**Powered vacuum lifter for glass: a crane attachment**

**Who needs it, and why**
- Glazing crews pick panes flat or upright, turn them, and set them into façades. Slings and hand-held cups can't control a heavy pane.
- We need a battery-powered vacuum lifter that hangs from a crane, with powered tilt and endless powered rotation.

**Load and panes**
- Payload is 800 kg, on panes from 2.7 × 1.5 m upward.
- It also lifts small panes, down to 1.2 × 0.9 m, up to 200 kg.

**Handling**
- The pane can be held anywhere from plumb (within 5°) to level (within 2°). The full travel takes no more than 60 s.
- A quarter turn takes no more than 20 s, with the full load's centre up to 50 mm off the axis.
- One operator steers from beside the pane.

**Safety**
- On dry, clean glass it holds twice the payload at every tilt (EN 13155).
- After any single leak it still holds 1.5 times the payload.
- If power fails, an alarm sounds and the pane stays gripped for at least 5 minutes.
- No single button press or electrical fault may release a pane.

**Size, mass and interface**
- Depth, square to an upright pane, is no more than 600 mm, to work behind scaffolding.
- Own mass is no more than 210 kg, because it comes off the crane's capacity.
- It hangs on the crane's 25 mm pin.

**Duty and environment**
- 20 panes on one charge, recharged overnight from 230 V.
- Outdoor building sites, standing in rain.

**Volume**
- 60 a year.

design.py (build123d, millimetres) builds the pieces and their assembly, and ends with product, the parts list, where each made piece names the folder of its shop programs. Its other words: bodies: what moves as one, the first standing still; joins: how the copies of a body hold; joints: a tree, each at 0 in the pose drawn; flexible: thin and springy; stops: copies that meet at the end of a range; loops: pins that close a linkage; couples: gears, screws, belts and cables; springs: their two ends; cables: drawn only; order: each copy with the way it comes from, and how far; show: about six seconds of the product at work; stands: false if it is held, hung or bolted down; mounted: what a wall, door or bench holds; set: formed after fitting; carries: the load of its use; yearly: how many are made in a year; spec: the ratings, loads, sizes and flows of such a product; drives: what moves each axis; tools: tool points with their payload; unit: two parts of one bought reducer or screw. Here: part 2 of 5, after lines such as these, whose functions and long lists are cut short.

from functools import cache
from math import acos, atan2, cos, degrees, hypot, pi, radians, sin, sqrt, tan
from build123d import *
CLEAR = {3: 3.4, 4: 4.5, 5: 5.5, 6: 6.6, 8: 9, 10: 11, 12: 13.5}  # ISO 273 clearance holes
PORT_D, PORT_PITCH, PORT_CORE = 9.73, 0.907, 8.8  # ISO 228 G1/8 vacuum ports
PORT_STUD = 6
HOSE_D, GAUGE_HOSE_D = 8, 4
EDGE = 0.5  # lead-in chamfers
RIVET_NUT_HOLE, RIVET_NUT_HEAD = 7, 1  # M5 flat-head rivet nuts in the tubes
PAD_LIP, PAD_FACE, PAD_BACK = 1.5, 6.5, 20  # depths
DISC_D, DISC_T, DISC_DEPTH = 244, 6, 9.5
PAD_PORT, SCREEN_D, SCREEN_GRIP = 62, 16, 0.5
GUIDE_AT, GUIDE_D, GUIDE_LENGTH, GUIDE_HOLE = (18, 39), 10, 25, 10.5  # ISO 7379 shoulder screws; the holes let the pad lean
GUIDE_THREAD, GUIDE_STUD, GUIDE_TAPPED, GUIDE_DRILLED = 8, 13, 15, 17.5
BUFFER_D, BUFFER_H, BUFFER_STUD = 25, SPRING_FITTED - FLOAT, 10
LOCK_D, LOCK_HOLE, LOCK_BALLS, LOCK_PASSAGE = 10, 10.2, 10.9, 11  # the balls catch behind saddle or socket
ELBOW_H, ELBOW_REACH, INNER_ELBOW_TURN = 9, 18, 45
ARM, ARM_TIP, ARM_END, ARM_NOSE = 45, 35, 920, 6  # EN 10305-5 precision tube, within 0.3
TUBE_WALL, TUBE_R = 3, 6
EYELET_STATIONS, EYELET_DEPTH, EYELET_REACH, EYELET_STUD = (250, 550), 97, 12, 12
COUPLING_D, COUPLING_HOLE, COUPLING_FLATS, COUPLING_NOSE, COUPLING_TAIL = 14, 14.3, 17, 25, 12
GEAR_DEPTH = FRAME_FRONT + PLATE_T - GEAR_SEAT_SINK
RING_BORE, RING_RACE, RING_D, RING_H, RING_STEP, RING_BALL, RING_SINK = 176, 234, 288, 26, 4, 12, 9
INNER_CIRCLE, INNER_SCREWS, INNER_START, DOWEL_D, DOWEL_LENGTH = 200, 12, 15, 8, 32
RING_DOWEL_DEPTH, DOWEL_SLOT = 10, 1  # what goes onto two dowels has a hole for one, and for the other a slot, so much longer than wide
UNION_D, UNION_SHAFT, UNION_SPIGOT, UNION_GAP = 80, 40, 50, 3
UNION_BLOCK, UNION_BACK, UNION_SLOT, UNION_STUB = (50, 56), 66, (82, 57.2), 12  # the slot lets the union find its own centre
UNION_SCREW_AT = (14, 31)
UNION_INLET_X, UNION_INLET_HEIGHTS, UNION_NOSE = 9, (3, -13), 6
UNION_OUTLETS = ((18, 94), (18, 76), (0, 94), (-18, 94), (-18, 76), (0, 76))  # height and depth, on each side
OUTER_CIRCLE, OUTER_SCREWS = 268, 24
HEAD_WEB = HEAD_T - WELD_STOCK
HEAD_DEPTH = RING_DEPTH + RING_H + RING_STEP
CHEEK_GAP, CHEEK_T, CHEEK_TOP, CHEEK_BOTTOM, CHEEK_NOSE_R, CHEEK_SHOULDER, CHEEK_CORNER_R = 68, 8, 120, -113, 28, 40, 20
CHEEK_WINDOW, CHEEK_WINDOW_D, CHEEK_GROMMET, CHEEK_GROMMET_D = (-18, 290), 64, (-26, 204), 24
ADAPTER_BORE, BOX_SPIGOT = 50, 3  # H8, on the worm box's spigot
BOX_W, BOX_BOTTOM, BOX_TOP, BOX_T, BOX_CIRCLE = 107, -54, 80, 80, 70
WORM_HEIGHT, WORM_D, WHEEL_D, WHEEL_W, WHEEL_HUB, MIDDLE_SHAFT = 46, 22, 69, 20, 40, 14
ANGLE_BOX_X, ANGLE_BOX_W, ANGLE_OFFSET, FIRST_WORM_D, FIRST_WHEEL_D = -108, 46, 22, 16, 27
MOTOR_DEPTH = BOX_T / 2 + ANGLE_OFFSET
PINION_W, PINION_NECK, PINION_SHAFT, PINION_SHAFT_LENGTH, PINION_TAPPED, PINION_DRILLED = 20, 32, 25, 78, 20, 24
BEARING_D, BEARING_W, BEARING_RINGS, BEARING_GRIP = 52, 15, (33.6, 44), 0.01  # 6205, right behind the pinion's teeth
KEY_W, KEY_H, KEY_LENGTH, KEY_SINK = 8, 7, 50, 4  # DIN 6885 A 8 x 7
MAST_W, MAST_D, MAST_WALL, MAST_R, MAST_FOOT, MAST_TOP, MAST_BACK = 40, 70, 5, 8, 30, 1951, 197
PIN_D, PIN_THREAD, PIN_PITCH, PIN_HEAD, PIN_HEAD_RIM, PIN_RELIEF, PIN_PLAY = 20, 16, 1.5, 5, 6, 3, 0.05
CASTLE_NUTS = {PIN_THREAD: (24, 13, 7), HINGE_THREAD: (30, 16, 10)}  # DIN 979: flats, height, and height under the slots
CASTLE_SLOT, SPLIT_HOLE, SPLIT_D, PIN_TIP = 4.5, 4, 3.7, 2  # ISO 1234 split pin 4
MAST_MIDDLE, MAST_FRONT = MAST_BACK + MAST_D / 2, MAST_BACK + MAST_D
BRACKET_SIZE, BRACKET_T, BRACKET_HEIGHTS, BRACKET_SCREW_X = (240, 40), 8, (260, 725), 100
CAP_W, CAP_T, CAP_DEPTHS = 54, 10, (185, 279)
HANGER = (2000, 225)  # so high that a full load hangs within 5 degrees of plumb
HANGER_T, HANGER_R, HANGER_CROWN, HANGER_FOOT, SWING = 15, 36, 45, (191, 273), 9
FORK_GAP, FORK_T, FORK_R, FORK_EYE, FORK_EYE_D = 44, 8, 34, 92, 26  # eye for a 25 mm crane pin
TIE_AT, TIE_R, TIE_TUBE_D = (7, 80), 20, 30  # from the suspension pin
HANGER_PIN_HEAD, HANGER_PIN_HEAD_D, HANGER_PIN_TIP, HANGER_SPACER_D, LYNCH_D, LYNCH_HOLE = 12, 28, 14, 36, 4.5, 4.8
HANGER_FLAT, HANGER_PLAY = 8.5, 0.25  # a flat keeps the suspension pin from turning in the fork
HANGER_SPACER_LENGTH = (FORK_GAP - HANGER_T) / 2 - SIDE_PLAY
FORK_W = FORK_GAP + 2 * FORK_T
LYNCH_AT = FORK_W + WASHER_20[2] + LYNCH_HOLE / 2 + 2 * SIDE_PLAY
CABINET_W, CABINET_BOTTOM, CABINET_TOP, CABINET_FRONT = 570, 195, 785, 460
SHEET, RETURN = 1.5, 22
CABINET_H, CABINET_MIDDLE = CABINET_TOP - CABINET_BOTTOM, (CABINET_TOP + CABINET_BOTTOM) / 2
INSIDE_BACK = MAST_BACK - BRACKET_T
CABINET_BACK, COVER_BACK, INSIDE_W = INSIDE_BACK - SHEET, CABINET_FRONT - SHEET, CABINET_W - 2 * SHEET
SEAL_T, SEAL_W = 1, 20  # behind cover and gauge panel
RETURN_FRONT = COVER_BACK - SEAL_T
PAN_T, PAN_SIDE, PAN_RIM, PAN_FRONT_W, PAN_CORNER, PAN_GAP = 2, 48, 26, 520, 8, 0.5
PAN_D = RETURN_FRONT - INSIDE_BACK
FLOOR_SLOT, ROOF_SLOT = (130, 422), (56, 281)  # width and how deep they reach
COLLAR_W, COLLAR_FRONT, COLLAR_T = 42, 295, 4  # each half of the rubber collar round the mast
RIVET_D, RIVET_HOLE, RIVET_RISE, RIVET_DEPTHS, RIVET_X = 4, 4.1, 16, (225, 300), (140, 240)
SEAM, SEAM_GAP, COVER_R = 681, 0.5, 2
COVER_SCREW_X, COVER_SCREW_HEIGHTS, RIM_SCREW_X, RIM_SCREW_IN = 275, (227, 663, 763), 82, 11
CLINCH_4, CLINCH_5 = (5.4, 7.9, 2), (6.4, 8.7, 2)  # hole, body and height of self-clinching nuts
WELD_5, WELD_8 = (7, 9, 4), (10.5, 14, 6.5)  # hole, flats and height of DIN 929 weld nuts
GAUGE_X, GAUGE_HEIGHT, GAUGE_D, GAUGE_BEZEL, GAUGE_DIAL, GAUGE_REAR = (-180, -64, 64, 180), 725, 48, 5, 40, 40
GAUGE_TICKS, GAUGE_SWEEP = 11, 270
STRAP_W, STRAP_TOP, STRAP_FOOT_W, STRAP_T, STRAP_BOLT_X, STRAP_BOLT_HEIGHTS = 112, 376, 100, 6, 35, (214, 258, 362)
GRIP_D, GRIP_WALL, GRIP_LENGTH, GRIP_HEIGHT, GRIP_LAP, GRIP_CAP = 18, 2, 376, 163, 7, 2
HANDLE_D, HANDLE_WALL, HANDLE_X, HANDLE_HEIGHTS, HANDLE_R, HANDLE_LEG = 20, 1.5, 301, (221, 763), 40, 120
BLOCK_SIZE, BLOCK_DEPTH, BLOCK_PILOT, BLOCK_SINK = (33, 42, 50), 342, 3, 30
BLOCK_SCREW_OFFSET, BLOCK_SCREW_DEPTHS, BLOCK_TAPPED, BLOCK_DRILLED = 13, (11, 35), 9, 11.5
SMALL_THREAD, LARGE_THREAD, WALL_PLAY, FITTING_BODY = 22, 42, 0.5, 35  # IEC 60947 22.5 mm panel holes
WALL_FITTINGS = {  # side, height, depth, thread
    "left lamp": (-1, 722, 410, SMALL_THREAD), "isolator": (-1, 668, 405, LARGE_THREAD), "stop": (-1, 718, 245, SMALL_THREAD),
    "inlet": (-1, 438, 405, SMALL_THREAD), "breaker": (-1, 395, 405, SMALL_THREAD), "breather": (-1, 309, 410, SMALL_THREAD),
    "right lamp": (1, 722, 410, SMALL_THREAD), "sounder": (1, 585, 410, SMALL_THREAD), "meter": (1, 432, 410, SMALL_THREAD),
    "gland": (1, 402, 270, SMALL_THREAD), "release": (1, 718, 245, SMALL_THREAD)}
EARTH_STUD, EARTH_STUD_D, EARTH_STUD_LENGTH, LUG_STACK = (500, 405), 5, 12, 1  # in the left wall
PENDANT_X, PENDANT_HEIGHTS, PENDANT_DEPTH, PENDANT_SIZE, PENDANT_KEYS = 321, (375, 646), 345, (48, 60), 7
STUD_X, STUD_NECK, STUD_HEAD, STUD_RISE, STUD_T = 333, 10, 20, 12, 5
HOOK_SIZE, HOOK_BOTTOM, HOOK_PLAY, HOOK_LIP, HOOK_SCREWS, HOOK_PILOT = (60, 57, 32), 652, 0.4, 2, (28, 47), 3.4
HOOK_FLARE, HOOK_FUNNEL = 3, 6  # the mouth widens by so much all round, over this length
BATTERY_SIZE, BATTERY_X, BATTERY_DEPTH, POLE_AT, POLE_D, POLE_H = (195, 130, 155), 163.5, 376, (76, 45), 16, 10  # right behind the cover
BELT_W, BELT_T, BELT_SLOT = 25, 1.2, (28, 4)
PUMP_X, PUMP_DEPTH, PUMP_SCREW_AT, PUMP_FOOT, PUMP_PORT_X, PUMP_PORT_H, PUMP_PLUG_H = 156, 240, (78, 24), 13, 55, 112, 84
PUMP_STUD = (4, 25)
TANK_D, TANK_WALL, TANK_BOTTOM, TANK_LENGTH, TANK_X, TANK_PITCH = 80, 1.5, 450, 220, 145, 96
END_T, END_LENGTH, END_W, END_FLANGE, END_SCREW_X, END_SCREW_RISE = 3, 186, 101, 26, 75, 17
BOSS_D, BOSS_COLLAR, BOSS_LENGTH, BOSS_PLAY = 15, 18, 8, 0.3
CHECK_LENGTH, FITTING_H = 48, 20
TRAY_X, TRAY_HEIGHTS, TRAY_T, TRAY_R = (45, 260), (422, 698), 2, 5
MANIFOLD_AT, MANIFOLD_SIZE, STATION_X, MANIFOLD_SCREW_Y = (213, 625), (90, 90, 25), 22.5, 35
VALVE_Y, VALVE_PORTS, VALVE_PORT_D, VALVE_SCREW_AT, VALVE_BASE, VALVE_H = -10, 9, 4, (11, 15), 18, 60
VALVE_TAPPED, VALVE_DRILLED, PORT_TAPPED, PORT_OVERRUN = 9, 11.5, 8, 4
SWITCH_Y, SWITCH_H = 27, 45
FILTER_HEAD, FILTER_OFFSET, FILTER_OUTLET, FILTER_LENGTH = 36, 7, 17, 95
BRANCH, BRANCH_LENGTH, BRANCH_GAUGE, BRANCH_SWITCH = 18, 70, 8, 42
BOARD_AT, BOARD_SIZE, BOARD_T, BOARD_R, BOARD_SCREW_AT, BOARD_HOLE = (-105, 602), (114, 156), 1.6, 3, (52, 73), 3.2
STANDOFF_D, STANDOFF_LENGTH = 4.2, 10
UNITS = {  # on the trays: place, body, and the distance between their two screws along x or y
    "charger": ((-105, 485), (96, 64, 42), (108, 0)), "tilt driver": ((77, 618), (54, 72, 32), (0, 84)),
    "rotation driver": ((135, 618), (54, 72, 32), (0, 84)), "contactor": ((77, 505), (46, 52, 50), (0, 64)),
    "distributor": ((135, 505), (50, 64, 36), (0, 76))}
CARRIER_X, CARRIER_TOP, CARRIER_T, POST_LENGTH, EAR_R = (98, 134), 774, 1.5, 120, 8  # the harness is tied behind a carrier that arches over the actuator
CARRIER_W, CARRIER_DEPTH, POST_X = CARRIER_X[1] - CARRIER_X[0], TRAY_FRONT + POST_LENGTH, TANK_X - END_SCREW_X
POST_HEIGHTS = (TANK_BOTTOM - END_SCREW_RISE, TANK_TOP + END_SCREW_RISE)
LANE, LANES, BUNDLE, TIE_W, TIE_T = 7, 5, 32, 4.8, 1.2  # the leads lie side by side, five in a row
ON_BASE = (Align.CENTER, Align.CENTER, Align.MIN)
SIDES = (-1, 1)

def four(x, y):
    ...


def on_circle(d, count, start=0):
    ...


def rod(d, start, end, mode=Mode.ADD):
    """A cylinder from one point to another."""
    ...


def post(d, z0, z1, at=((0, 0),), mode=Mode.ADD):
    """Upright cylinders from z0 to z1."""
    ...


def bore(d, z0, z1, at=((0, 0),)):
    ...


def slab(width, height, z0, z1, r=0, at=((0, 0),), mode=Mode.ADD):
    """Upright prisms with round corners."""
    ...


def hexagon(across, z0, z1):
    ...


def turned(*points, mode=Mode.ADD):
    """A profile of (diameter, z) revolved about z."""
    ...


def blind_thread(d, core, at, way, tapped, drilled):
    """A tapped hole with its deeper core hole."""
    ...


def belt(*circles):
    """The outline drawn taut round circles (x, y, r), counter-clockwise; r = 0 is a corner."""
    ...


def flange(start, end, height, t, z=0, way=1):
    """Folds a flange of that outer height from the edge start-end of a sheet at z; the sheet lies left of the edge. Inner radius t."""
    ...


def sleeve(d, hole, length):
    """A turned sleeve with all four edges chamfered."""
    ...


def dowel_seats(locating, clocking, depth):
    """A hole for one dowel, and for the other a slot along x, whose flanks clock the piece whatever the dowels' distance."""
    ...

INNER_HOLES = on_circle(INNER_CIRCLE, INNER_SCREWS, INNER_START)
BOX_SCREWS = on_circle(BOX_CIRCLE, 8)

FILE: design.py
@cache
def make_mast_cap():
    with BuildPart() as cap:
        with BuildSketch():
            RectangleRounded(CAP_W, CAP_DEPTHS[1] - CAP_DEPTHS[0], CAP_T / 2)
        extrude(amount=CAP_T)
    return cap.part


@cache
def make_mast_collar():
    """One half of the rubber that closes the roof round the mast; x runs out from the mast's middle, y is the depth from it."""
    with BuildPart() as collar:
        slab(COLLAR_W, COLLAR_FRONT - CABINET_BACK, 0, COLLAR_T, at=[(COLLAR_W / 2, (COLLAR_FRONT + CABINET_BACK) / 2 - MAST_MIDDLE)])
        slab(MAST_W, MAST_D, 0, COLLAR_T, MAST_R, mode=Mode.SUBTRACT)
    return collar.part


HANGER_HOLE = PIN_D + 2 * HANGER_PLAY


@cache
def make_hanger_lug():
    y = MAST_TOP + CAP_T - HANGER[0]
    back, front = (depth - HANGER[1] for depth in HANGER_FOOT)
    with BuildPart() as lug:
        extrude(belt((back, y, 0), (front, y, 0), (0, HANGER_CROWN - HANGER_R, HANGER_R)), HANGER_T)
        Hole(HANGER_HOLE / 2)
    return lug.part


@cache
def make_fork_plate():
    with BuildPart() as plate:
        extrude(belt((0, 0, FORK_R), (TIE_AT[1], TIE_AT[0], TIE_R), (0, FORK_EYE, FORK_R)), FORK_T)
        for at, d in (((TIE_AT[1], TIE_AT[0]), CLEAR[12]), ((0, FORK_EYE), FORK_EYE_D)):
            with Locations(at):
                Hole(d / 2)
        with BuildSketch():
            Circle(HANGER_HOLE / 2)
            split(bisect_by=Plane.YZ.offset(HANGER_FLAT + HANGER_PLAY), keep=Keep.BOTTOM)
        extrude(amount=FORK_T, mode=Mode.SUBTRACT)
    return plate.part


HANGER_PIN_PROFILE = [(HANGER_PIN_HEAD_D - 4 * EDGE, -HANGER_PIN_HEAD), (HANGER_PIN_HEAD_D, 2 * EDGE - HANGER_PIN_HEAD), (HANGER_PIN_HEAD_D, 0),
                      (PIN_D, 0), (PIN_D, FORK_W + HANGER_PIN_TIP - 2), (PIN_D - 4, FORK_W + HANGER_PIN_TIP)]


@cache
def make_hanger_pin():
    with BuildPart() as pin:
        turned((0, -HANGER_PIN_HEAD), *HANGER_PIN_PROFILE, (0, FORK_W + HANGER_PIN_TIP))
        slab(PIN_D, PIN_D, 0, FORK_W + HANGER_PIN_TIP, at=[(0, -HANGER_FLAT - PIN_D / 2)], mode=Mode.SUBTRACT)
        rod(LYNCH_HOLE, (-PIN_D, 0, LYNCH_AT), (PIN_D, 0, LYNCH_AT), Mode.SUBTRACT)
    return pin.part


@cache
def make_hanger_spacer():
    with BuildPart() as spacer:
        sleeve(HANGER_SPACER_D, HANGER_HOLE, HANGER_SPACER_LENGTH)
    return spacer.part


@cache
def make_tie_tube():
    with BuildPart() as tube:
        sleeve(TIE_TUBE_D, CLEAR[12], FORK_GAP)
    return tube.part


# ---------------------------------------------------------------- Cabinet

PAN_RIVET_HEIGHTS = (CABINET_BOTTOM + RIVET_RISE, CABINET_TOP - RIVET_RISE)
BLOCK_SCREW_HEIGHTS = (HANDLE_HEIGHTS[0] + BLOCK_SCREW_OFFSET, HANDLE_HEIGHTS[1] - BLOCK_SCREW_OFFSET)
RIM_SCREW_HEIGHTS = (CABINET_BOTTOM + RIM_SCREW_IN, CABINET_TOP - RIM_SCREW_IN)
SIDE_SCREWS = [(side * COVER_SCREW_X, height) for side in SIDES for height in COVER_SCREW_HEIGHTS]
RIM_SCREWS = [(side * RIM_SCREW_X, height) for height in RIM_SCREW_HEIGHTS for side in SIDES]
STRAP_BOLTS = [(side * STRAP_BOLT_X, height) for side in SIDES for height in STRAP_BOLT_HEIGHTS]
MAST_SCREWS = [(side * BRACKET_SCREW_X, height) for side in SIDES for height in BRACKET_HEIGHTS]
BACK_RIVETS = [(side * x, height) for height in PAN_RIVET_HEIGHTS for side in SIDES for x in RIVET_X]
BELT_SLOTS = [(side * BATTERY_X, BATTERY_DEPTH + way * (BATTERY_SIZE[1] + BELT_SLOT[1]) / 2) for side in SIDES for way in SIDES]


def tank_screws(side):
    return [(side * TANK_X + way * END_SCREW_X, height) for way in SIDES for height in POST_HEIGHTS]


@cache
def make_cabinet_shell():
    """Back, both sides and their returns, folded from one sheet; z = 0 is the outside of the back."""
    depth, x, y = RETURN_FRONT - CABINET_BACK, CABINET_W / 2, CABINET_H / 2
    low = lambda holes: [(across, height - CABINET_MIDDLE) for across, height in holes]
    wall_holes = [(side, height, at, thread + WALL_PLAY) for side, height, at, thread in WALL_FITTINGS.values()]
    wall_holes += [(1, HOOK_BOTTOM + rise, PENDANT_DEPTH, CLEAR[4]) for rise in HOOK_SCREWS] + [(-1, *EARTH_STUD, EARTH_STUD_D)]
    for side in SIDES:
        wall_holes += [(side, height, at, RIVET_HOLE) for height in PAN_RIVET_HEIGHTS for at in RIVET_DEPTHS]
        wall_holes += [(side, height, BLOCK_DEPTH + at, CLEAR[5]) for height in BLOCK_SCREW_HEIGHTS for at in BLOCK_SCREW_DEPTHS]
    with BuildPart() as shell:
        with BuildSketch(Plane.XZ):
            with Locations((0, depth / 2)):
                RectangleRounded(CABINET_W, depth, 2 * SHEET)
                RectangleRounded(INSIDE_W, depth - 2 * SHEET, SHEET, mode=Mode.SUBTRACT)
            with Locations((0, depth)):
                Rectangle(CABINET_W - 2 * RETURN, depth, mode=Mode.SUBTRACT)
        extrude(amount=y, both=True)
        bore(CLEAR[8], 0, SHEET, low(MAST_SCREWS))
        bore(CLEAR[5], 0, SHEET, low(tank_screws(-1) + tank_screws(1)))
        bore(RIVET_HOLE, 0, SHEET, low(BACK_RIVETS))
        bore(CLINCH_4[0], depth - SHEET, depth, low(SIDE_SCREWS))
        for side, height, at, d in wall_holes:
            rod(d, (side * x, height - CABINET_MIDDLE, at - CABINET_BACK), (side * (x - SHEET), height - CABINET_MIDDLE, at - CABINET_BACK), Mode.SUBTRACT)
    return shell.part


def pan(slot, block_rise):
    """Floor or roof, with five flanges and a slot for the mast; y runs from the back wall to the front, z into the cabinet."""
    bend = 2 * PAN_T
    x, back, front = INSIDE_W / 2 - bend, bend, PAN_D - bend
    slab(2 * x, front - back, 0, PAN_T, at=[(0, PAN_D / 2)])
    inner, outer = PAN_FRONT_W / 2 + PAN_T, INSIDE_W / 2 - PAN_GAP
    for near, far in ((PAN_GAP, back + PAN_CORNER - PAN_T), (front - PAN_CORNER + PAN_T, PAN_D - SHEET - PAN_GAP)):  # tabs fill the corners between the bends' reliefs
        slab(outer - inner, far - near, 0, PAN_T, SHEET, [(side * (inner + outer) / 2, (near + far) / 2) for side in SIDES])
    slab(slot[0], 2 * (slot[1] - INSIDE_BACK), 0, PAN_T, PAN_CORNER, mode=Mode.SUBTRACT)
    flange((x, back + PAN_CORNER), (x, front - PAN_CORNER), PAN_SIDE, PAN_T)
    flange((-x, front - PAN_CORNER), (-x, back + PAN_CORNER), PAN_SIDE, PAN_T)
    flange((slot[0] / 2, back), (PAN_FRONT_W / 2, back), PAN_RIM, PAN_T)
    flange((-PAN_FRONT_W / 2, back), (-slot[0] / 2, back), PAN_RIM, PAN_T)
    flange((PAN_FRONT_W / 2, front), (-PAN_FRONT_W / 2, front), PAN_RIM, PAN_T)
    for side in SIDES:
        holes = [(RIVET_HOLE, depth, RIVET_RISE) for depth in RIVET_DEPTHS] + [(CLEAR[5], BLOCK_DEPTH + at, block_rise) for at in BLOCK_SCREW_DEPTHS]
        for d, depth, z in holes:
            rod(d, (side * x, depth - INSIDE_BACK, z), (side * (x + bend), depth - INSIDE_BACK, z), Mode.SUBTRACT)
        for across in RIVET_X:
            rod(RIVET_HOLE, (side * across, 0, RIVET_RISE), (side * across, back, RIVET_RISE), Mode.SUBTRACT)
        rod(CLINCH_4[0], (side * RIM_SCREW_X, front, RIM_SCREW_IN), (side * RIM_SCREW_X, PAN_D, RIM_SCREW_IN), Mode.SUBTRACT)


PUMP_SCREWS = [(side * PUMP_X + x, PUMP_DEPTH + y) for side in SIDES for x, y in four(*PUMP_SCREW_AT)]


@cache
def make_cabinet_floor():
    with BuildPart() as floor:
        pan(FLOOR_SLOT, BLOCK_SCREW_HEIGHTS[0] - CABINET_BOTTOM)
        slab(STRAP_W, PAN_T, PAN_RIM, STRAP_TOP - CABINET_BOTTOM, at=[(0, PAN_D - PAN_T / 2)])  # tongue behind the strap plate
        for x, height in STRAP_BOLTS:
            rod(WELD_8[0], (x, PAN_D - PAN_T, height - CABINET_BOTTOM), (x, PAN_D, height - CABINET_BOTTOM), Mode.SUBTRACT)
        slab(*BELT_SLOT, 0, PAN_T, at=[(x, depth - INSIDE_BACK) for x, depth in BELT_SLOTS], mode=Mode.SUBTRACT)
        bore(PUMP_STUD[0], 0, PAN_T, [(x, depth - INSIDE_BACK) for x, depth in PUMP_SCREWS])
    return floor.part


@cache
def make_cabinet_roof():
    with BuildPart() as roof:
        pan(ROOF_SLOT, CABINET_TOP - BLOCK_SCREW_HEIGHTS[1])
    return roof.part


def front_panel(bottom, top, holes):
    """A flat panel between two heights, with the cover screws that fall on it; y counts from its lower edge."""
    with BuildPart() as panel:
        with BuildSketch():
            RectangleRounded(INSIDE_W, top - bottom, COVER_R, align=(Align.CENTER, Align.MIN))
            for (x, height), d in holes + [(at, CLEAR[4]) for at in SIDE_SCREWS + RIM_SCREWS if bottom < at[1] < top]:
                with Locations((x, height - bottom)):
                    Circle(d / 2, mode=Mode.SUBTRACT)
        extrude(amount=SHEET)
    return panel.part


@cache
def make_front_cover():
    return front_panel(CABINET_BOTTOM + SHEET, SEAM - SEAM_GAP, [(at, CLEAR[8]) for at in STRAP_BOLTS])


@cache
def make_gauge_panel():
    return front_panel(SEAM, CABINET_TOP - SEAM_GAP, [((x, GAUGE_HEIGHT), LARGE_THREAD + WALL_PLAY) for x in GAUGE_X])


@cache
def make_cover_seal():
    """Tape on the returns and rims, behind the seam of the panels, and on the floor's tongue; drawn as squeezed."""
    with BuildPart() as seal:
        with BuildSketch():
            with Locations((0, CABINET_MIDDLE)):
                Rectangle(INSIDE_W - 2 * SHEET, CABINET_H - 4 * PAN_T)
                Rectangle(CABINET_W - 2 * RETURN, CABINET_H - 2 * RETURN, mode=Mode.SUBTRACT)
            with Locations((0, SEAM)):
                Rectangle(CABINET_W - RETURN, SEAL_W)
            with Locations((0, STRAP_TOP)):
                Rectangle(STRAP_W, STRAP_TOP - CABINET_BOTTOM - SEAL_W, align=(Align.CENTER, Align.MAX))
            for spots, d in ((SIDE_SCREWS + RIM_SCREWS, CLEAR[4]), (STRAP_BOLTS, CLEAR[8])):
                with Locations(*spots):
                    Circle(d / 2, mode=Mode.SUBTRACT)
        extrude(amount=SEAL_T)
    return seal.part


@cache
def make_strap_plate():
    """y counts from the cabinet's lower edge."""
    with BuildPart() as strap:
        with BuildSketch():
            RectangleRounded(STRAP_W, STRAP_TOP - CABINET_BOTTOM, COVER_R, align=(Align.CENTER, Align.MIN))
            Rectangle(STRAP_FOOT_W, CABINET_BOTTOM - GRIP_HEIGHT + GRIP_LAP, align=(Align.CENTER, Align.MAX))
            with Locations(*[(x, height - CABINET_BOTTOM) for x, height in STRAP_BOLTS]):
                Circle(CLEAR[8] / 2, mode=Mode.SUBTRACT)
        extrude(amount=STRAP_T)
    return strap.part


@cache
def make_grip_bar():
    with BuildPart() as bar:
        post(GRIP_D, -GRIP_LENGTH / 2, GRIP_LENGTH / 2)
        bore(GRIP_D - 2 * GRIP_WALL, -GRIP_LENGTH / 2, GRIP_LENGTH / 2)
    return bar.part


HANDLE_SPAN = HANDLE_HEIGHTS[1] - HANDLE_HEIGHTS[0]


@cache
def make_handle():
    with BuildPart() as handle:
        with BuildLine() as path:
            FilletPolyline((0, 0, 0), (0, 0, HANDLE_LEG), (0, HANDLE_SPAN, HANDLE_LEG), (0, HANDLE_SPAN, 0), radius=HANDLE_R)
        with BuildSketch():
            Circle(HANDLE_D / 2)
            Circle(HANDLE_D / 2 - HANDLE_WALL, mode=Mode.SUBTRACT)
        sweep(path=path.wire())
    return handle.part


BLOCK_HOLE_X = HANDLE_X - CABINET_W / 2
BLOCK_SCREWS = [(side * BLOCK_SCREW_OFFSET, z) for side in SIDES for z in BLOCK_SCREW_DEPTHS]  # either pair, so that one block serves all corners
BLOCK_PILOT_D, BLOCK_SINK_D = HANDLE_D + 0.2, 14


@cache
def make_handle_block():
    """x runs out from the wall."""
    w, h, length = BLOCK_SIZE
    with BuildPart() as block:
        slab(w, h, 0, length, at=[(w / 2, 0)])
        bore(BLOCK_PILOT_D, length - BLOCK_PILOT, length, [(BLOCK_HOLE_X, 0)])
        bore(CLEAR[8], 0, length, [(BLOCK_HOLE_X, 0)])
        bore(BLOCK_SINK_D, 0, BLOCK_SINK, [(BLOCK_HOLE_X, 0)])
        for y, z in BLOCK_SCREWS:
            blind_thread(5, 4.2, (0, y, z), (1, 0, 0), BLOCK_TAPPED, BLOCK_DRILLED)
    return block.part


@cache
def make_pendant_holder():
    """x runs out from the wall, y up; the pendant's stud slides into the T-slot and drops behind a lip."""
    w, h, t = HOOK_SIZE
    seat, start = PENDANT_HEIGHTS[1] + STUD_RISE - HOOK_BOTTOM, STUD_X - CABINET_W / 2 - STUD_NECK / 2 - HOOK_PLAY
    neck, head, room = STUD_NECK / 2 + HOOK_PLAY, STUD_HEAD / 2 + HOOK_PLAY, STUD_T + HOOK_LIP + 2 * HOOK_PLAY
    with BuildPart() as holder:
        slab(w, h, -t / 2, t / 2, COVER_R, [(w / 2, h / 2)])
        slab(w, 2 * (seat + room), -neck, neck, at=[(start + w / 2, 0)], mode=Mode.SUBTRACT)
        slab(2 * neck, room, -head, head, at=[(start + neck, seat + room / 2)], mode=Mode.SUBTRACT)
        slab(w, room - HOOK_LIP, -head, head, at=[(start + w / 2, seat + (room + HOOK_LIP) / 2)], mode=Mode.SUBTRACT)
        for middle, high, wide in ((seat + (room + HOOK_LIP) / 2, room - HOOK_LIP, 2 * head), (0, 2 * seat, 2 * neck)):  # funnels for the stud's head and neck
            for x, flare in ((w - HOOK_FUNNEL, 0), (w, HOOK_FLARE)):
                with BuildSketch(Plane.YZ.offset(x)):
                    with Locations((middle, 0)):
                        Rectangle(high + 2 * flare, wide + 2 * flare)
            loft(mode=Mode.SUBTRACT)
        for y in HOOK_SCREWS:
            rod(HOOK_PILOT, (0, y, 0), (w / 3, y, 0), Mode.SUBTRACT)
    return holder.part

# ---------------------------------------------------------------- Inside the cabinet


@cache
def make_harness_carrier():
    """An arch on four posts; x and y are those of the lifter."""
    (inner, outer), bottom = CARRIER_X, POST_HEIGHTS[0] - EAR_R
    with BuildPart() as carrier:
        with BuildSketch():
            with Locations((0, bottom)):
                RectangleRounded(2 * outer, CARRIER_TOP - bottom, TRAY_R, align=(Align.CENTER, Align.MIN))
                RectangleRounded(2 * inner, 2 * (CARRIER_TOP - CARRIER_W - bottom), TRAY_R, mode=Mode.SUBTRACT)
            with Locations(*[(side * (POST_X + inner) / 2, height) for side in SIDES for height in POST_HEIGHTS]):
                SlotCenterToCenter(inner - POST_X, 2 * EAR_R)
            with Locations(*POSTS):
                Circle(CLEAR[5] / 2, mode=Mode.SUBTRACT)
        extrude(amount=CARRIER_T)
    return carrier.part


@cache
def make_tank_tube():
    with BuildPart() as tube:
        post(TANK_D, 0, TANK_LENGTH)
        bore(TANK_D - 2 * TANK_WALL, 0, TANK_LENGTH)
    return tube.part


@cache
def make_tank_end():
    """Closes two tanks; one flange lies on the back wall, the other carries the tray."""
    x, y = END_LENGTH / 2, END_W / 2 - 2 * END_T
    with BuildPart() as end:
        slab(END_LENGTH, 2 * y, 0, END_T)
        for side in SIDES:
            flange((side * x, side * y), (-side * x, side * y), END_FLANGE, END_T)
        for side in SIDES:
            rod(WELD_5[0], (side * END_SCREW_X, -END_W, END_SCREW_RISE), (side * END_SCREW_X, END_W, END_SCREW_RISE), Mode.SUBTRACT)
        bore(BOSS_D + BOSS_PLAY, 0, END_T, [(side * TANK_PITCH / 2, 0) for side in SIDES])
    return end.part


BOSS_PROFILE = [(BOSS_COLLAR, END_T - BOSS_LENGTH), (BOSS_COLLAR, 0), (BOSS_D, 0), (BOSS_D, END_T - EDGE), (BOSS_D - 2 * EDGE, END_T)]


@cache
def make_tank_boss():
    """G1/8 port, welded into the tank's end from inside; the fitting seals on its turned face."""
    with BuildPart() as boss:
        turned((PORT_D, END_T - BOSS_LENGTH), *BOSS_PROFILE, (PORT_D, END_T))
    return boss.part


def unit_screws(name):
    (x, y), _, (dx, dy) = UNITS[name]
    return [(x + side * dx / 2, y + side * dy / 2) for side in SIDES]


def manifold_screws(side):
    return [(side * MANIFOLD_AT[0], MANIFOLD_AT[1] + way * MANIFOLD_SCREW_Y) for way in SIDES]


def tray_middle(side):
    return side * sum(TRAY_X) / 2, sum(TRAY_HEIGHTS) / 2


BOARD_HOLES = four(*BOARD_SCREW_AT) + [(side * BOARD_SCREW_AT[0], 0) for side in SIDES]
BOARD_SCREWS = [(BOARD_AT[0] + x, BOARD_AT[1] + y) for x, y in BOARD_HOLES]
POSTS = [(side * POST_X, height) for side in SIDES for height in POST_HEIGHTS]
UNIT_SCREWS = [at for name in UNITS for at in unit_screws(name)]


def tray_of(side):
    x0, y0 = tray_middle(side)
    holes = [(CLEAR[5], x - x0, y - y0) for x, y in tank_screws(side)] + [(STANDOFF_D, x - x0, y - y0) for x, y in BOARD_SCREWS if side < 0]
    holes += [(CLINCH_5[0], x - x0, y - y0) for x, y in manifold_screws(side)] + [(CLINCH_4[0], x - x0, y - y0) for x, y in UNIT_SCREWS if x * side > 0]
    with BuildPart() as tray:
        with BuildSketch():
            RectangleRounded(TRAY_X[1] - TRAY_X[0], TRAY_HEIGHTS[1] - TRAY_HEIGHTS[0], TRAY_R)
            for d, x, y in holes:
                with Locations((x, y)):
                    Circle(d / 2, mode=Mode.SUBTRACT)
        extrude(amount=TRAY_T)
    return tray.part


@cache
def make_logic_tray():
    return tray_of(-1)


@cache
def make_power_tray():
    return tray_of(1)


STATIONS = [side * STATION_X for side in SIDES]
VALVE_SCREWS = [(x + side * VALVE_SCREW_AT[0], VALVE_Y + side * VALVE_SCREW_AT[1]) for x in STATIONS for side in SIDES]
TANK_DRILLED, OUTLET_DRILLED = (MANIFOLD_SIZE[1] / 2 - side * VALVE_Y - VALVE_PORTS + PORT_OVERRUN for side in (1, -1))


@cache
def make_manifold():
    """Two circuits: each comes in from its tank at the top, passes its tank switch and its valve, and leaves at the bottom into its filter."""
    w, h, t = MANIFOLD_SIZE
    with BuildPart() as block:
        slab(w, h, 0, t)
        for x in STATIONS:
            blind_thread(PORT_D, PORT_CORE, (x, h / 2, t / 2), (0, -1, 0), PORT_TAPPED, TANK_DRILLED)
            blind_thread(PORT_D, PORT_CORE, (x, -h / 2, t / 2), (0, 1, 0), PORT_TAPPED, OUTLET_DRILLED)
            bore(VALVE_PORT_D, t / 2, t, [(x, VALVE_Y + side * VALVE_PORTS) for side in SIDES])
            blind_thread(PORT_D, PORT_CORE, (x, SWITCH_Y, t), (0, 0, -1), PORT_TAPPED, t / 2)
        for x, y in VALVE_SCREWS:
            blind_thread(4, 3.3, (x, y, t), (0, 0, -1), VALVE_TAPPED, VALVE_DRILLED)
        with GridLocations(0, 2 * MANIFOLD_SCREW_Y, 1, 2):
            Hole(CLEAR[5] / 2)
    return block.part


@cache
def make_logic_board():
    with BuildPart() as board:
        with BuildSketch():
            RectangleRounded(*BOARD_SIZE, BOARD_R)
            with Locations(*BOARD_HOLES):
                Circle(BOARD_HOLE / 2, mode=Mode.SUBTRACT)
        extrude(amount=BOARD_T)
    return board.part


# ---------------------------------------------------------------- Standard parts

CAP_HEADS = {4: (7, 3), 5: (8.5, 4), 6: (10, 5), 8: (13, 6)}  # ISO 4762 head and key
BUTTON_HEADS = {3: (5.6, 2.4, 2), 4: (7.6, 2.2, 2.5), 5: (9.5, 2.75, 3), 8: (14, 4.4, 5)}  # ISO 7045 M3, ISO 7380
HEX_HEADS = {8: (13, 5.3), 12: (18, 7.5)}  # ISO 4017
LOCK_NUTS = {4: (7, 3.2), 5: (8, 4.7)}  # ISO 10511, flats and the height of the thread
THIN_NUTS = {12: (18, 6), COUPLING_D: (COUPLING_FLATS, 4)}  # ISO 4035; the second comes with its coupling


def shank(d, length):
    turned((0, 0), (d, 0), (d, 0.6 - length), (d - 1.2, -length), (0, -length))


def key_socket(across, z0, z1):
    with BuildSketch(Plane.XY.offset(z0)) as plan:
        RegularPolygon(across / 2, 6, major_radius=False)
    extrude(plan.sketch, z1 - z0, mode=Mode.SUBTRACT)


@cache
def make_cap_screw(d, length):
    head, key = CAP_HEADS[d]
    with BuildPart() as screw:
        shank(d, length)
        turned((0, 0), (head, 0), (head, 0.9 * d), (0.9 * head, d), (0, d))
        key_socket(key, 0.45 * d, d)
    return screw.part


@cache
def make_button_screw(d, length):
    head, h, key = BUTTON_HEADS[d]
    with BuildPart() as screw:
        shank(d, length)
        with BuildSketch(Plane.XZ):
            with BuildLine():
                Polyline((0.65 * key, h), (0, h), (0, 0), (head / 2, 0), (head / 2, 0.15 * h))
                RadiusArc((head / 2, 0.15 * h), (0.65 * key, h), -0.6 * head)
            make_face()
        revolve(axis=Axis.Z)
        key_socket(key, 0.4 * h, h)
    return screw.part


@cache
def make_tapping_screw(d, length):
    with BuildPart() as screw:
        turned((0, -length), (0.2 * d, -length), (d, 0.8 * d - length), (d, 0), (8, 0), (8, 2), (5.2, 3.5), (0, 3.5))
        key_socket(2.5, 1.6, 3.5)
    return screw.part


@cache
def make_stud(d, length):
    with BuildPart() as stud:
        turned((0, 0), (d, 0), (d, length - 0.12 * d), (0.76 * d, length), (0, length))
    return stud.part


EARTH_LUG_LENGTH = 22


@cache
def make_earth_lug():
    """A ring terminal; its barrel points to -x."""
    with BuildPart() as lug:
        post(10, 0, LUG_STACK)
        slab(12, 5, 0, LUG_STACK, at=[(-8, 0)])
        rod(5, (-10, 0, 2.5), (-EARTH_LUG_LENGTH, 0, 2.5))
        bore(EARTH_STUD_D + 0.3, 0, LUG_STACK)
    return lug.part


@cache
def make_sunk_screw(d, length):
    with BuildPart() as screw:
        shank(d, length)
        turned((0, 0), (2.24 * d, 0), (d, -0.62 * d), (0, -0.62 * d))
        key_socket(4, -0.44 * d, 0)
    return screw.part


def chamfered_hexagon(across, h):
    hexagon(across, 0, h)
    turned((0, 0), (across, 0), (1.2 * across, 0.08 * across), (1.2 * across, h - 0.08 * across), (across, h), (0, h), mode=Mode.INTERSECT)


@cache
def make_hex_bolt(d, length):
    with BuildPart() as bolt:
        chamfered_hexagon(*HEX_HEADS[d])
        shank(d, length)
    return bolt.part


@cache
def make_thin_nut(d):
    with BuildPart() as nut:
        chamfered_hexagon(*THIN_NUTS[d])
        Hole(d / 2)
    return nut.part


@cache
def make_lock_nut(d):
    across, h = LOCK_NUTS[d]
    with BuildPart() as nut:
        chamfered_hexagon(across, h)
        top = h + (1.5 if d == 5 else 1.8)
        turned((0, h), (0.94 * across, h), (0.8 * across, top), (0, top))
        Hole(d / 2)
    return nut.part


@cache
def make_castle_nut(d):
    across, h, solid = CASTLE_NUTS[d]
    with BuildPart() as nut:
        chamfered_hexagon(across, solid)
        post(across - 2, solid, h)
        with Locations((0, 0, solid)):
            with PolarLocations(0, 3, start_angle=90, angular_range=180):
                Box(across, CASTLE_SLOT, h - solid, align=ON_BASE, mode=Mode.SUBTRACT)
        Hole(d / 2)
    return nut.part


@cache
def make_split_pin(thread):
    """As set, with its eye up and its legs spread round the nut's crown."""
    r = CASTLE_NUTS[thread][0] / 2 - 1
    with BuildPart() as pin:
        post(SPLIT_D, -r - 2, r + 1)
        rod(7.4, (0, -1.5, r + 4), (0, 1.5, r + 4))
        rod(3.6, (0, -2, r + 4), (0, 2, r + 4), Mode.SUBTRACT)
        slab(14, 3, -r - 2, -r - 0.2)
    return pin.part


@cache
def make_grease_nipple():
    with BuildPart() as nipple:
        post(6, -4.5, 0)
        hexagon(7, 0, 3)
        turned((0, 3), (4.5, 3), (4.5, 5), (6.5, 6.5), (4, 9), (0, 9))
    return nipple.part


@cache
def make_carrier_post():
    with BuildPart() as spacer:
        shank(5, 10)
        hexagon(10, 0, POST_LENGTH)
        bore(5, POST_LENGTH - 12, POST_LENGTH)
    return spacer.part


@cache
def make_cable_tie():
    """Round carrier and bundle; y = 0 is the carrier's front, z runs along the leads."""
    with BuildPart() as tie:
        middle = [(0, -(BUNDLE + CARRIER_T) / 2)]
        slab(CARRIER_W + 2 * TIE_T, BUNDLE + CARRIER_T + 2 * TIE_T, -TIE_W / 2, TIE_W / 2, TIE_T, middle)
        slab(CARRIER_W, BUNDLE + CARRIER_T, -TIE_W / 2, TIE_W / 2, at=middle, mode=Mode.SUBTRACT)
        slab(8, 6, -4, 4, 1, [(0, 3)])
    return tie.part


@cache
def make_battery_strap():
    """Webbing over the battery and under the floor, with its cam buckle on top."""
    _, d, h = BATTERY_SIZE
    with BuildPart() as strap:
        with BuildSketch(Plane.YZ):
            with Locations((0, (h - PAN_T) / 2)):
                RectangleRounded(d + 2 * BELT_T, h + PAN_T + 2 * BELT_T, BELT_T)
                Rectangle(d, h + PAN_T, mode=Mode.SUBTRACT)
        extrude(amount=BELT_W / 2, both=True)
        slab(BELT_W + 8, 40, h, h + 12, 4, [(0, d / 4)])
    return strap.part


@cache
def make_pole_boot():
    with BuildPart() as boot:
        turned((POLE_D, 0), (POLE_D + 5, 0), (POLE_D + 5, POLE_H + 2), (10, POLE_H + 8), (7, POLE_H + 8), (7, POLE_H + 4), (POLE_D - 0.6, POLE_H), (POLE_D - 0.6, 2))
    return boot.part


@cache
def make_arm_plug():
    """Its tapered nose leads the arm into the socket."""
    inside = ARM - 2 * TUBE_WALL
    with BuildPart() as plug:
        for z, size in ((0, ARM - 1), (ARM_NOSE, ARM - 1 - ARM_NOSE)):
            with BuildSketch(Plane.XY.offset(z)):
                RectangleRounded(size, size, TUBE_R)
        loft()
        slab(inside - 1, inside - 1, -14, 0, TUBE_R)
        for z in (-12, -7):
            slab(inside + 0.6, inside + 0.6, z, z + 1, TUBE_R)
        slab(inside - 6, inside - 6, -14, 0, TUBE_WALL, mode=Mode.SUBTRACT)
    return plug.part


@cache
def make_grommet():
    d, t = CHEEK_GROMMET_D, CHEEK_T
    with BuildPart() as grommet:
        turned((18, -2), (d - 1, -2), (d + 1, 0), (d, 0), (d, t), (d + 4, t), (d + 4, t + 2), (18, t + 2))
    return grommet.part


@cache
def make_ring(hole, d, h):
    """A washer, ring nut, standoff or threaded insert."""
    with BuildPart() as ring:
        post(d, 0, h)
        Hole(hole / 2)
    return ring.part


@cache
def make_clinch_nut(d, hole, body, h):
    with BuildPart() as nut:
        post(body, 0, h)
        post(hole, -0.9, 0)
        Hole(d / 2)
    return nut.part


@cache
def make_weld_nut(d, hole, across, h):
    with BuildPart() as nut:
        hexagon(across, 0, h)
        post(hole - 0.1, -0.8, 0)
        Hole(d / 2)
    return nut.part


@cache
def make_rivet():
    grip = SHEET + PAN_T
    with BuildPart() as rivet:
        turned((0, 2.4), (3.6, 2), (6, 1), (7, 0), (RIVET_D, 0), (RIVET_D, -grip), (7, -grip), (6, -grip - 1), (3.6, -grip - 2), (0, -grip - 2.4))
    return rivet.part


RIVET_NUT_THREAD = (-TUBE_WALL - 1, -TUBE_WALL - 7)


@cache
def make_rivet_nut():
    """As set; z = 0 is the outside of the tube."""
    (start, end), d, t = RIVET_NUT_THREAD, RIVET_NUT_HOLE, TUBE_WALL
    with BuildPart() as nut:
        turned((5.6, RIVET_NUT_HEAD), (10, RIVET_NUT_HEAD), (10, 0), (d, 0), (d, -t), (9, -t), (9, -t - 1), (d, -t - 1.5), (d, end), (5, end), (5, start), (5.6, start))
    return nut.part


@cache
def make_grip_plug():
    inside = GRIP_D - 2 * GRIP_WALL
    with BuildPart() as plug:
        ribs = [corner for z in (-11, -8, -5) for corner in ((inside - 1, z), (inside + 0.8, z + 2), (inside - 1, z + 2))]
        turned((0, -11), *ribs, (inside - 1, 0), (GRIP_D, 0), (GRIP_D, GRIP_CAP - 0.8), (GRIP_D - 1.6, GRIP_CAP), (0, GRIP_CAP))
    return plug.part


@cache
def make_dowel(length):
    with BuildPart() as dowel:
        post(DOWEL_D, 0, length)
        chamfer(dowel.edges().filter_by(GeomType.CIRCLE), 0.8)
    return dowel.part


@cache
def make_key():
    with BuildPart() as key:
        with BuildSketch():
            SlotOverall(KEY_LENGTH, KEY_W)
        extrude(amount=KEY_H)
    return key.part


@cache
def make_guide_screw(length):
    """z = 0 is its shoulder."""
    with BuildPart() as screw:
        shank(GUIDE_THREAD, GUIDE_STUD)
        post(GUIDE_D - 0.03, 0, length)
        turned((0, length), (16, length), (16, length + 6), (14, length + 7), (0, length + 7))
        key_socket(5, length + 3, length + 7)
    return screw.part


@cache
def make_buffer():
    with BuildPart() as buffer:
        shank(6, BUFFER_STUD)
        post(BUFFER_D, 0, BUFFER_H)
    return buffer.part


@cache
def make_screen():
    with BuildPart() as screen:
        post(SCREEN_D, 0, DISC_DEPTH - PAD_FACE)
        bore(2.4, 0, DISC_DEPTH - PAD_FACE, [(0, 0), *on_circle(6.4, 6)])
    return screen.part


@cache
def make_lock_pin(grip):
    with BuildPart() as pin:
        shank(LOCK_D - 0.05, grip + 13)
        post(14, 0, 3)
        with Locations(*[(side * (LOCK_BALLS / 2 - 2), 0, -grip - 1.25) for side in SIDES]):
            Sphere(2)
    return pin.part


@cache
def make_lock_knob():
    with BuildPart() as knob:
        turned((0, 3), (14, 3), (16, 5), (16, 21), (30, 21), (30, 23), (28, 24), (0, 24))
    return knob.part


@cache
def make_lock_button():
    with BuildPart() as button:
        turned((0, 24), (10, 24), (10, 30), (8, 31), (0, 31))
    return button.part


@cache
def make_lynch_pin():
    """Its ring lies snapped over the end of the suspension pin, at +x."""
    with BuildPart() as pin:
        post(LYNCH_D, -16, PIN_D / 2)
        slab(14, 8, PIN_D / 2, PIN_D / 2 + 7, 2, [(4.5, 0)])
        with Locations(Location((10.2, 0, -1), (0, 90, 0))):
            Torus(15, 1.25)
    return pin.part


@cache
def make_eyelet():
    """Its eye lies along x."""
    eye = EYELET_REACH - RIVET_NUT_HEAD
    with BuildPart() as eyelet:
        shank(5, EYELET_STUD)
        post(7, 0, eye)
        rod(15, (-3, 0, eye), (3, 0, eye))
        rod(HOSE_D + 1.5, (-4, 0, eye), (4, 0, eye), Mode.SUBTRACT)
    return eyelet.part


# ---------------------------------------------------------------- Bought vacuum parts


def port_stud():
    """G1/8 stud under a hexagon."""
    post(PORT_D, -PORT_STUD, 0)
    hexagon(14, 0, 4)


ELBOW_WAY = Vector(0, 1, 1).normalized()
ELBOW_MOUTH = Vector(0, 0, ELBOW_H) + ELBOW_WAY * ELBOW_REACH


@cache
def make_pad_elbow():
    with BuildPart() as elbow:
        port_stud()
        post(11, 4, ELBOW_H)
        with Locations((0, 0, ELBOW_H)):
            Sphere(6.5)
        rod(12, (0, 0, ELBOW_H), ELBOW_MOUTH)
        bore(6, -PORT_STUD, ELBOW_H + 2)
        rod(HOSE_D, ELBOW_MOUTH - ELBOW_WAY * 8, ELBOW_MOUTH, Mode.SUBTRACT)
        rod(5, (0, 0, ELBOW_H), ELBOW_MOUTH, Mode.SUBTRACT)
    return elbow.part


@cache
def make_hose_fitting(hose):
    with BuildPart() as fitting:
        port_stud()
        post(hose + 5, 4, FITTING_H)
        bore(hose - 2, -PORT_STUD, FITTING_H)
        bore(hose, FITTING_H / 2, FITTING_H)
    return fitting.part


@cache
def make_check_valve():
    with BuildPart() as valve:
        port_stud()
        turned((0, 4), (16, 4), (16, CHECK_LENGTH - 14), (13, CHECK_LENGTH - 12), (13, CHECK_LENGTH), (0, CHECK_LENGTH))
        bore(6, -PORT_STUD, CHECK_LENGTH)
        bore(HOSE_D, CHECK_LENGTH - 10, CHECK_LENGTH)
    return valve.part


FILTER_FRONT = FILTER_OFFSET + FILTER_HEAD / 2


@cache
def make_filter():
    """A water trap that hangs on its stud, z down; the pads' side is the port at +x. Water falls into the bowl, and the mesh lets air through when wet."""
    bowl = [(FILTER_OFFSET, 0)]
    with BuildPart() as body:
        port_stud()
        slab(FILTER_HEAD, FILTER_HEAD, 4, 30, 6, bowl)
        post(FILTER_HEAD - 2, 30, FILTER_LENGTH - 10, bowl)
        fillet(body.edges().group_by(Axis.Z)[-1], 8)
        post(9, FILTER_LENGTH - 10, FILTER_LENGTH, bowl)  # drain cock
        bore(FILTER_HEAD - 8, 28, FILTER_LENGTH - 16, bowl)
        bore(6, -PORT_STUD, 28)
        bore(6, FILTER_OUTLET - 3, 28, [(2 * FILTER_OFFSET, 0)])
        blind_thread(PORT_D, 6, (FILTER_FRONT, 0, FILTER_OUTLET), (-1, 0, 0), PORT_STUD + 1, FILTER_FRONT - 2 * FILTER_OFFSET)
    return body.part


BRANCH_MIDDLE, BRANCH_FRONT = 4 + BRANCH / 2, 4 + BRANCH


@cache
def make_branch_block():
    """On the pads' side of the filter: gauge and alarm switch on its face, the hose at its lower end."""
    with BuildPart() as block:
        port_stud()
        slab(BRANCH, BRANCH_LENGTH + BRANCH / 2, 4, BRANCH_FRONT, at=[(0, (BRANCH / 2 - BRANCH_LENGTH) / 2)])
        bore(6, -PORT_STUD, BRANCH_MIDDLE)
        blind_thread(PORT_D, 5, (0, -BRANCH_LENGTH, BRANCH_MIDDLE), (0, 1, 0), PORT_TAPPED, BRANCH_LENGTH + 3)
        bore(PORT_D, BRANCH_MIDDLE, BRANCH_FRONT, [(0, -BRANCH_GAUGE), (0, -BRANCH_SWITCH)])
    return block.part


@cache
def make_vacuum_switch():
    with BuildPart() as switch:
        port_stud()
        turned((0, 4), (24, 4), (24, SWITCH_H - 14), (12, SWITCH_H - 8), (12, SWITCH_H), (0, SWITCH_H))
        bore(4, -PORT_STUD, 6)
    return switch.part


@cache
def make_valve():
    """Drawn at rest, open from tank to pad; the stub at its side lets air in for the release."""
    x, y = VALVE_SCREW_AT
    with BuildPart() as valve:
        slab(30, 40, 0, VALVE_BASE, 3)
        slab(28, 21, VALVE_BASE, VALVE_H - 8, 4)
        post(12, VALVE_H - 8, VALVE_H)
        rod(9, (15, 0, VALVE_BASE / 2), (21, 0, VALVE_BASE / 2))
        bore(CLEAR[4], 0, VALVE_BASE, [(x, y), (-x, -y)])
        bore(VALVE_PORT_D, 0, 8, [(0, side * VALVE_PORTS) for side in SIDES])
        rod(5, (0, -VALVE_PORTS - 3, 8), (0, VALVE_PORTS + 3, 8), Mode.SUBTRACT)
    return valve.part


@cache
def make_coupling():
    """Self-closing bulkhead coupling; z = 0 bears on its plate."""
    with BuildPart() as coupling:
        hexagon(COUPLING_FLATS, 0, 4)
        turned((0, -COUPLING_TAIL), (COUPLING_D, -COUPLING_TAIL), (COUPLING_D, 4), (12, 4), (12, 10), (14, 10), (14, COUPLING_NOSE - 1), (12, COUPLING_NOSE), (0, COUPLING_NOSE))
        Hole(HOSE_D / 2)
    return coupling.part


@cache
def make_pump():
    """A motor between two diaphragm heads, on a plate with four rubber feet."""
    feet = four(*PUMP_SCREW_AT)
    with BuildPart() as pump:
        post(14, 0, PUMP_FOOT - 3, feet)
        slab(172, 64, PUMP_FOOT - 3, PUMP_FOOT, 8)
        rod(58, (-PUMP_PORT_X, 0, 46), (PUMP_PORT_X, 0, 46))
        heads = [(side * PUMP_PORT_X, 0) for side in SIDES]
        slab(32, 60, PUMP_FOOT, 82, 6, heads)
        slab(32, 62, 82, PUMP_PORT_H - 14, 10, heads)
        post(12, 46, PUMP_PLUG_H)
        post(13, PUMP_PORT_H - 14, PUMP_PORT_H, heads)
        post(10, PUMP_PORT_H - 14, PUMP_PORT_H - 4, [(x, 20) for x, _ in heads])
        bore(HOSE_D, PUMP_PORT_H - 10, PUMP_PORT_H, heads)
        bore(CLEAR[4], 0, PUMP_FOOT, feet)
    return pump.part


GAUGE_SPINDLE = 2


@cache
def make_gauge_case():
    with BuildPart() as case:
        turned((0, 1), (GAUGE_DIAL, 1), (GAUGE_DIAL, GAUGE_BEZEL), (GAUGE_D - 4, GAUGE_BEZEL), (GAUGE_D, GAUGE_BEZEL - 2), (GAUGE_D, 0), (LARGE_THREAD, 0),
               (LARGE_THREAD, -12), (GAUGE_DIAL, -12), (GAUGE_DIAL, -25), (10, -25), (10, -GAUGE_REAR), (GAUGE_HOSE_D, -GAUGE_REAR), (GAUGE_HOSE_D, -28), (0, -28))
        post(GAUGE_SPINDLE, 1, 3)
    return case.part


@cache
def make_gauge_dial():
    with BuildPart() as dial:
        post(GAUGE_DIAL - 0.2, 1, 2)
        Hole(GAUGE_SPINDLE / 2 + 0.3)
        with BuildSketch(Plane.XY.offset(2)):
            with PolarLocations(GAUGE_DIAL / 2 - 4, GAUGE_TICKS, 90 - GAUGE_SWEEP / 2, GAUGE_SWEEP, endpoint=True):
                Rectangle(5, 0.8)
        extrude(amount=-0.4, mode=Mode.SUBTRACT)
    return dial.part


@cache
def make_gauge_needle():
    with BuildPart() as needle:
        with BuildSketch(Plane.XY.offset(2)):
            Polygon((-8, -1.8), (17, -0.4), (17, 0.4), (-8, 1.8), align=None)
            Circle(2.6)
            Circle(GAUGE_SPINDLE / 2, mode=Mode.SUBTRACT)
        extrude(amount=1)
    return needle.part


@cache
def make_gauge_lens():
    with BuildPart() as lens:
        post(GAUGE_DIAL, GAUGE_BEZEL - 1.4, GAUGE_BEZEL - 0.2)
    return lens.part


# ---------------------------------------------------------------- Bought drives and bearings


def ball_row(play, mode):
    with Locations((0, 0, (RING_H + RING_STEP) / 2)):
        Torus(RING_RACE / 2, RING_BALL / 2 + play, mode=mode)


@cache
def make_inner_race():
    with BuildPart() as race:
        sleeve(RING_RACE - 1, RING_BORE, RING_H)
        ball_row(0, Mode.ADD)
        bore(CLEAR[8], 0, RING_H, INNER_HOLES)
        bore(14, RING_H - RING_SINK, RING_H, INNER_HOLES)
        dowel_seats(*on_circle(INNER_CIRCLE, 2), RING_DOWEL_DEPTH)  # ordered with the ring
    return race.part


@cache
def make_bearing_ring():
    """The pinion bearing's outer ring, with its balls and seals."""
    with BuildPart() as ring:
        post(BEARING_D, 0, BEARING_W)
        bore(BEARING_RINGS[0] + 0.1, 0, BEARING_W)
        for z in (0, BEARING_W - 0.3):
            bore(BEARING_RINGS[1], z, z + 0.3)
    return ring.part


RING_TAPPED = 16


@cache
def make_outer_race():
    top = RING_H + RING_STEP
    with BuildPart() as race:
        post(RING_D, RING_STEP, top)
        Hole((RING_RACE + 1) / 2)
        ball_row(0.05, Mode.SUBTRACT)
        bore(6, top - RING_TAPPED, top, on_circle(OUTER_CIRCLE, OUTER_SCREWS))
        rod(7, (0, RING_D / 2 - 1, top / 2), (0, RING_D / 2 + 10, top / 2))  # grease nipple
    return race.part


UNION_LENGTH = HEAD_DEPTH - GEAR_DEPTH - UNION_GAP
UNION_INLETS = [(side * UNION_INLET_X, height) for side in SIDES for height in UNION_INLET_HEIGHTS]


def union_spindle(play, mode):
    post(UNION_SHAFT + play, -UNION_LENGTH - UNION_GAP, -12 + play, mode=mode)
    post(UNION_SHAFT + 10 + play, -UNION_LENGTH + 6 - play, -UNION_LENGTH + 14 + play, mode=mode)


@cache
def make_union_housing():
    with BuildPart() as housing:
        post(UNION_D, -UNION_LENGTH, 0)
        post(UNION_SPIGOT - 0.6, 0, HEAD_WEB)
        post(12, HEAD_WEB, HEAD_WEB + UNION_NOSE, UNION_INLETS)
        bore(HOSE_D, HEAD_WEB - 4, HEAD_WEB + UNION_NOSE, UNION_INLETS)
        bore(5, -14, 0, four(*UNION_SCREW_AT))
        union_spindle(0.1, Mode.SUBTRACT)
    return housing.part


@cache
def make_union_shaft():
    """Each of its four passages has three outlets."""
    x = UNION_BLOCK[0] / 2
    with BuildPart() as shaft:
        slab(*UNION_BLOCK, UNION_BACK - HEAD_DEPTH, GEAR_DEPTH - HEAD_DEPTH, 4)
        union_spindle(0, Mode.ADD)
        for height, depth in UNION_OUTLETS:
            rod(12, (-x - UNION_STUB, height, depth - HEAD_DEPTH), (x + UNION_STUB, height, depth - HEAD_DEPTH))
            for side in SIDES:
                rod(HOSE_D, (side * x, height, depth - HEAD_DEPTH), (side * (x + UNION_STUB), height, depth - HEAD_DEPTH), Mode.SUBTRACT)
    return shaft.part


BOX_TAPPED = 13
ANGLE_BOX_FACE = ANGLE_BOX_X + ANGLE_BOX_W / 2


def on_worm(d, x0, x1, mode=Mode.ADD):
    rod(d, (x0, WORM_HEIGHT, BOX_T / 2), (x1, WORM_HEIGHT, BOX_T / 2), mode)


def on_motor(d, y0, y1, mode=Mode.ADD):
    rod(d, (ANGLE_BOX_X, y0, MOTOR_DEPTH), (ANGLE_BOX_X, y1, MOTOR_DEPTH), mode)


@cache
def make_worm_box():
    middle, h, x = (BOX_TOP + BOX_BOTTOM) / 2, BOX_TOP - BOX_BOTTOM, BOX_W / 2
    with BuildPart() as box:
        slab(BOX_W, h, 3, BOX_T - 3, 3, [(0, middle)])
        for z0, z1 in ((3, 13), (BOX_T - 13, BOX_T - 3)):  # sunk faces inside the rim
            slab(BOX_W - 14, h - 16, z0, z1, 4, [(0, middle)], Mode.SUBTRACT)
        slab(BOX_W - 50, 8, 3, BOX_T - 3, at=[(0, BOX_BOTTOM)], mode=Mode.SUBTRACT)  # between the feet
        slab(8, 64, 3, BOX_T - 3, at=[(side * x, 6) for side in SIDES], mode=Mode.SUBTRACT)
        on_worm(62, 6 - x, x - 6)
        slab(70, 12, 7, BOX_T - 7, at=[(11, 64)])  # pad for the rating plate
        slab(70, 2, 7, BOX_T - 7, at=[(11, 44)])
        slab(10, 4, BOX_T - 9, BOX_T, 1.5, [(0, 68)], Mode.SUBTRACT)
        slab(6, 4, 3, BOX_T - 3, 1.9, [(side * 37, BOX_BOTTOM) for side in SIDES], Mode.SUBTRACT)  # slots in the feet
        slab(BOX_W - 10, 4, 5, BOX_T - 5)  # ribs from the hub to the rim
        slab(4, -BOX_BOTTOM - 6, 5, BOX_T - 5, at=[(0, BOX_BOTTOM / 2 + 3)])
        post(92, 8, BOX_T - 8)
        post(BOX_CIRCLE - 8, 1, BOX_T - 1)
        post(ADAPTER_BORE, -BOX_SPIGOT, 1)
        post(12, 0, BOX_T, BOX_SCREWS)
        on_worm(58, -x - 6, 1 - x)
        for y, z in on_circle(50, 4, 45):  # screws of the input flange
            rod(7, (-x - 10, WORM_HEIGHT + y, BOX_T / 2 + z), (-x, WORM_HEIGHT + y, BOX_T / 2 + z))
        on_worm(40, ANGLE_BOX_FACE, -x)
        on_worm(54, ANGLE_BOX_FACE, ANGLE_BOX_FACE + 5)
        bore(6, 0, BOX_TAPPED, BOX_SCREWS)
        bore(6, BOX_T - BOX_TAPPED, BOX_T, BOX_SCREWS)
        bore(WHEEL_HUB + 0.1, -BOX_SPIGOT, BOX_T)
        bore(WHEEL_D + 8, BOX_T / 2 - WHEEL_W / 2 - 0.1, BOX_T / 2 + WHEEL_W / 2 + 0.1)
        on_worm(WORM_D + 8, -30.1, 30.1, Mode.SUBTRACT)
        on_worm(MIDDLE_SHAFT + 0.1, ANGLE_BOX_FACE, x - 8, Mode.SUBTRACT)
    return box.part


@cache
def make_worm_wheel():
    """Hollow output, 25 H7, with its keyway at +y."""
    with BuildPart() as wheel:
        post(WHEEL_HUB, 0, BOX_T)
        post(WHEEL_D, (BOX_T - WHEEL_W) / 2, (BOX_T + WHEEL_W) / 2)
        Hole(PINION_SHAFT / 2)
        slab(KEY_W + 0.03, PINION_SHAFT / 2 + 3.3, 0, BOX_T, at=[(0, (PINION_SHAFT / 2 + 3.3) / 2)], mode=Mode.SUBTRACT)
    return wheel.part


@cache
def make_worm_shaft():
    """The large box's worm, on one shaft with the small box's wheel."""
    with BuildPart() as shaft:
        on_worm(MIDDLE_SHAFT, ANGLE_BOX_X - 18, BOX_W / 2 - 9)
        on_worm(WORM_D, -30, 30)
        on_worm(FIRST_WHEEL_D, ANGLE_BOX_X - 7, ANGLE_BOX_X + 7)
    return shaft.part
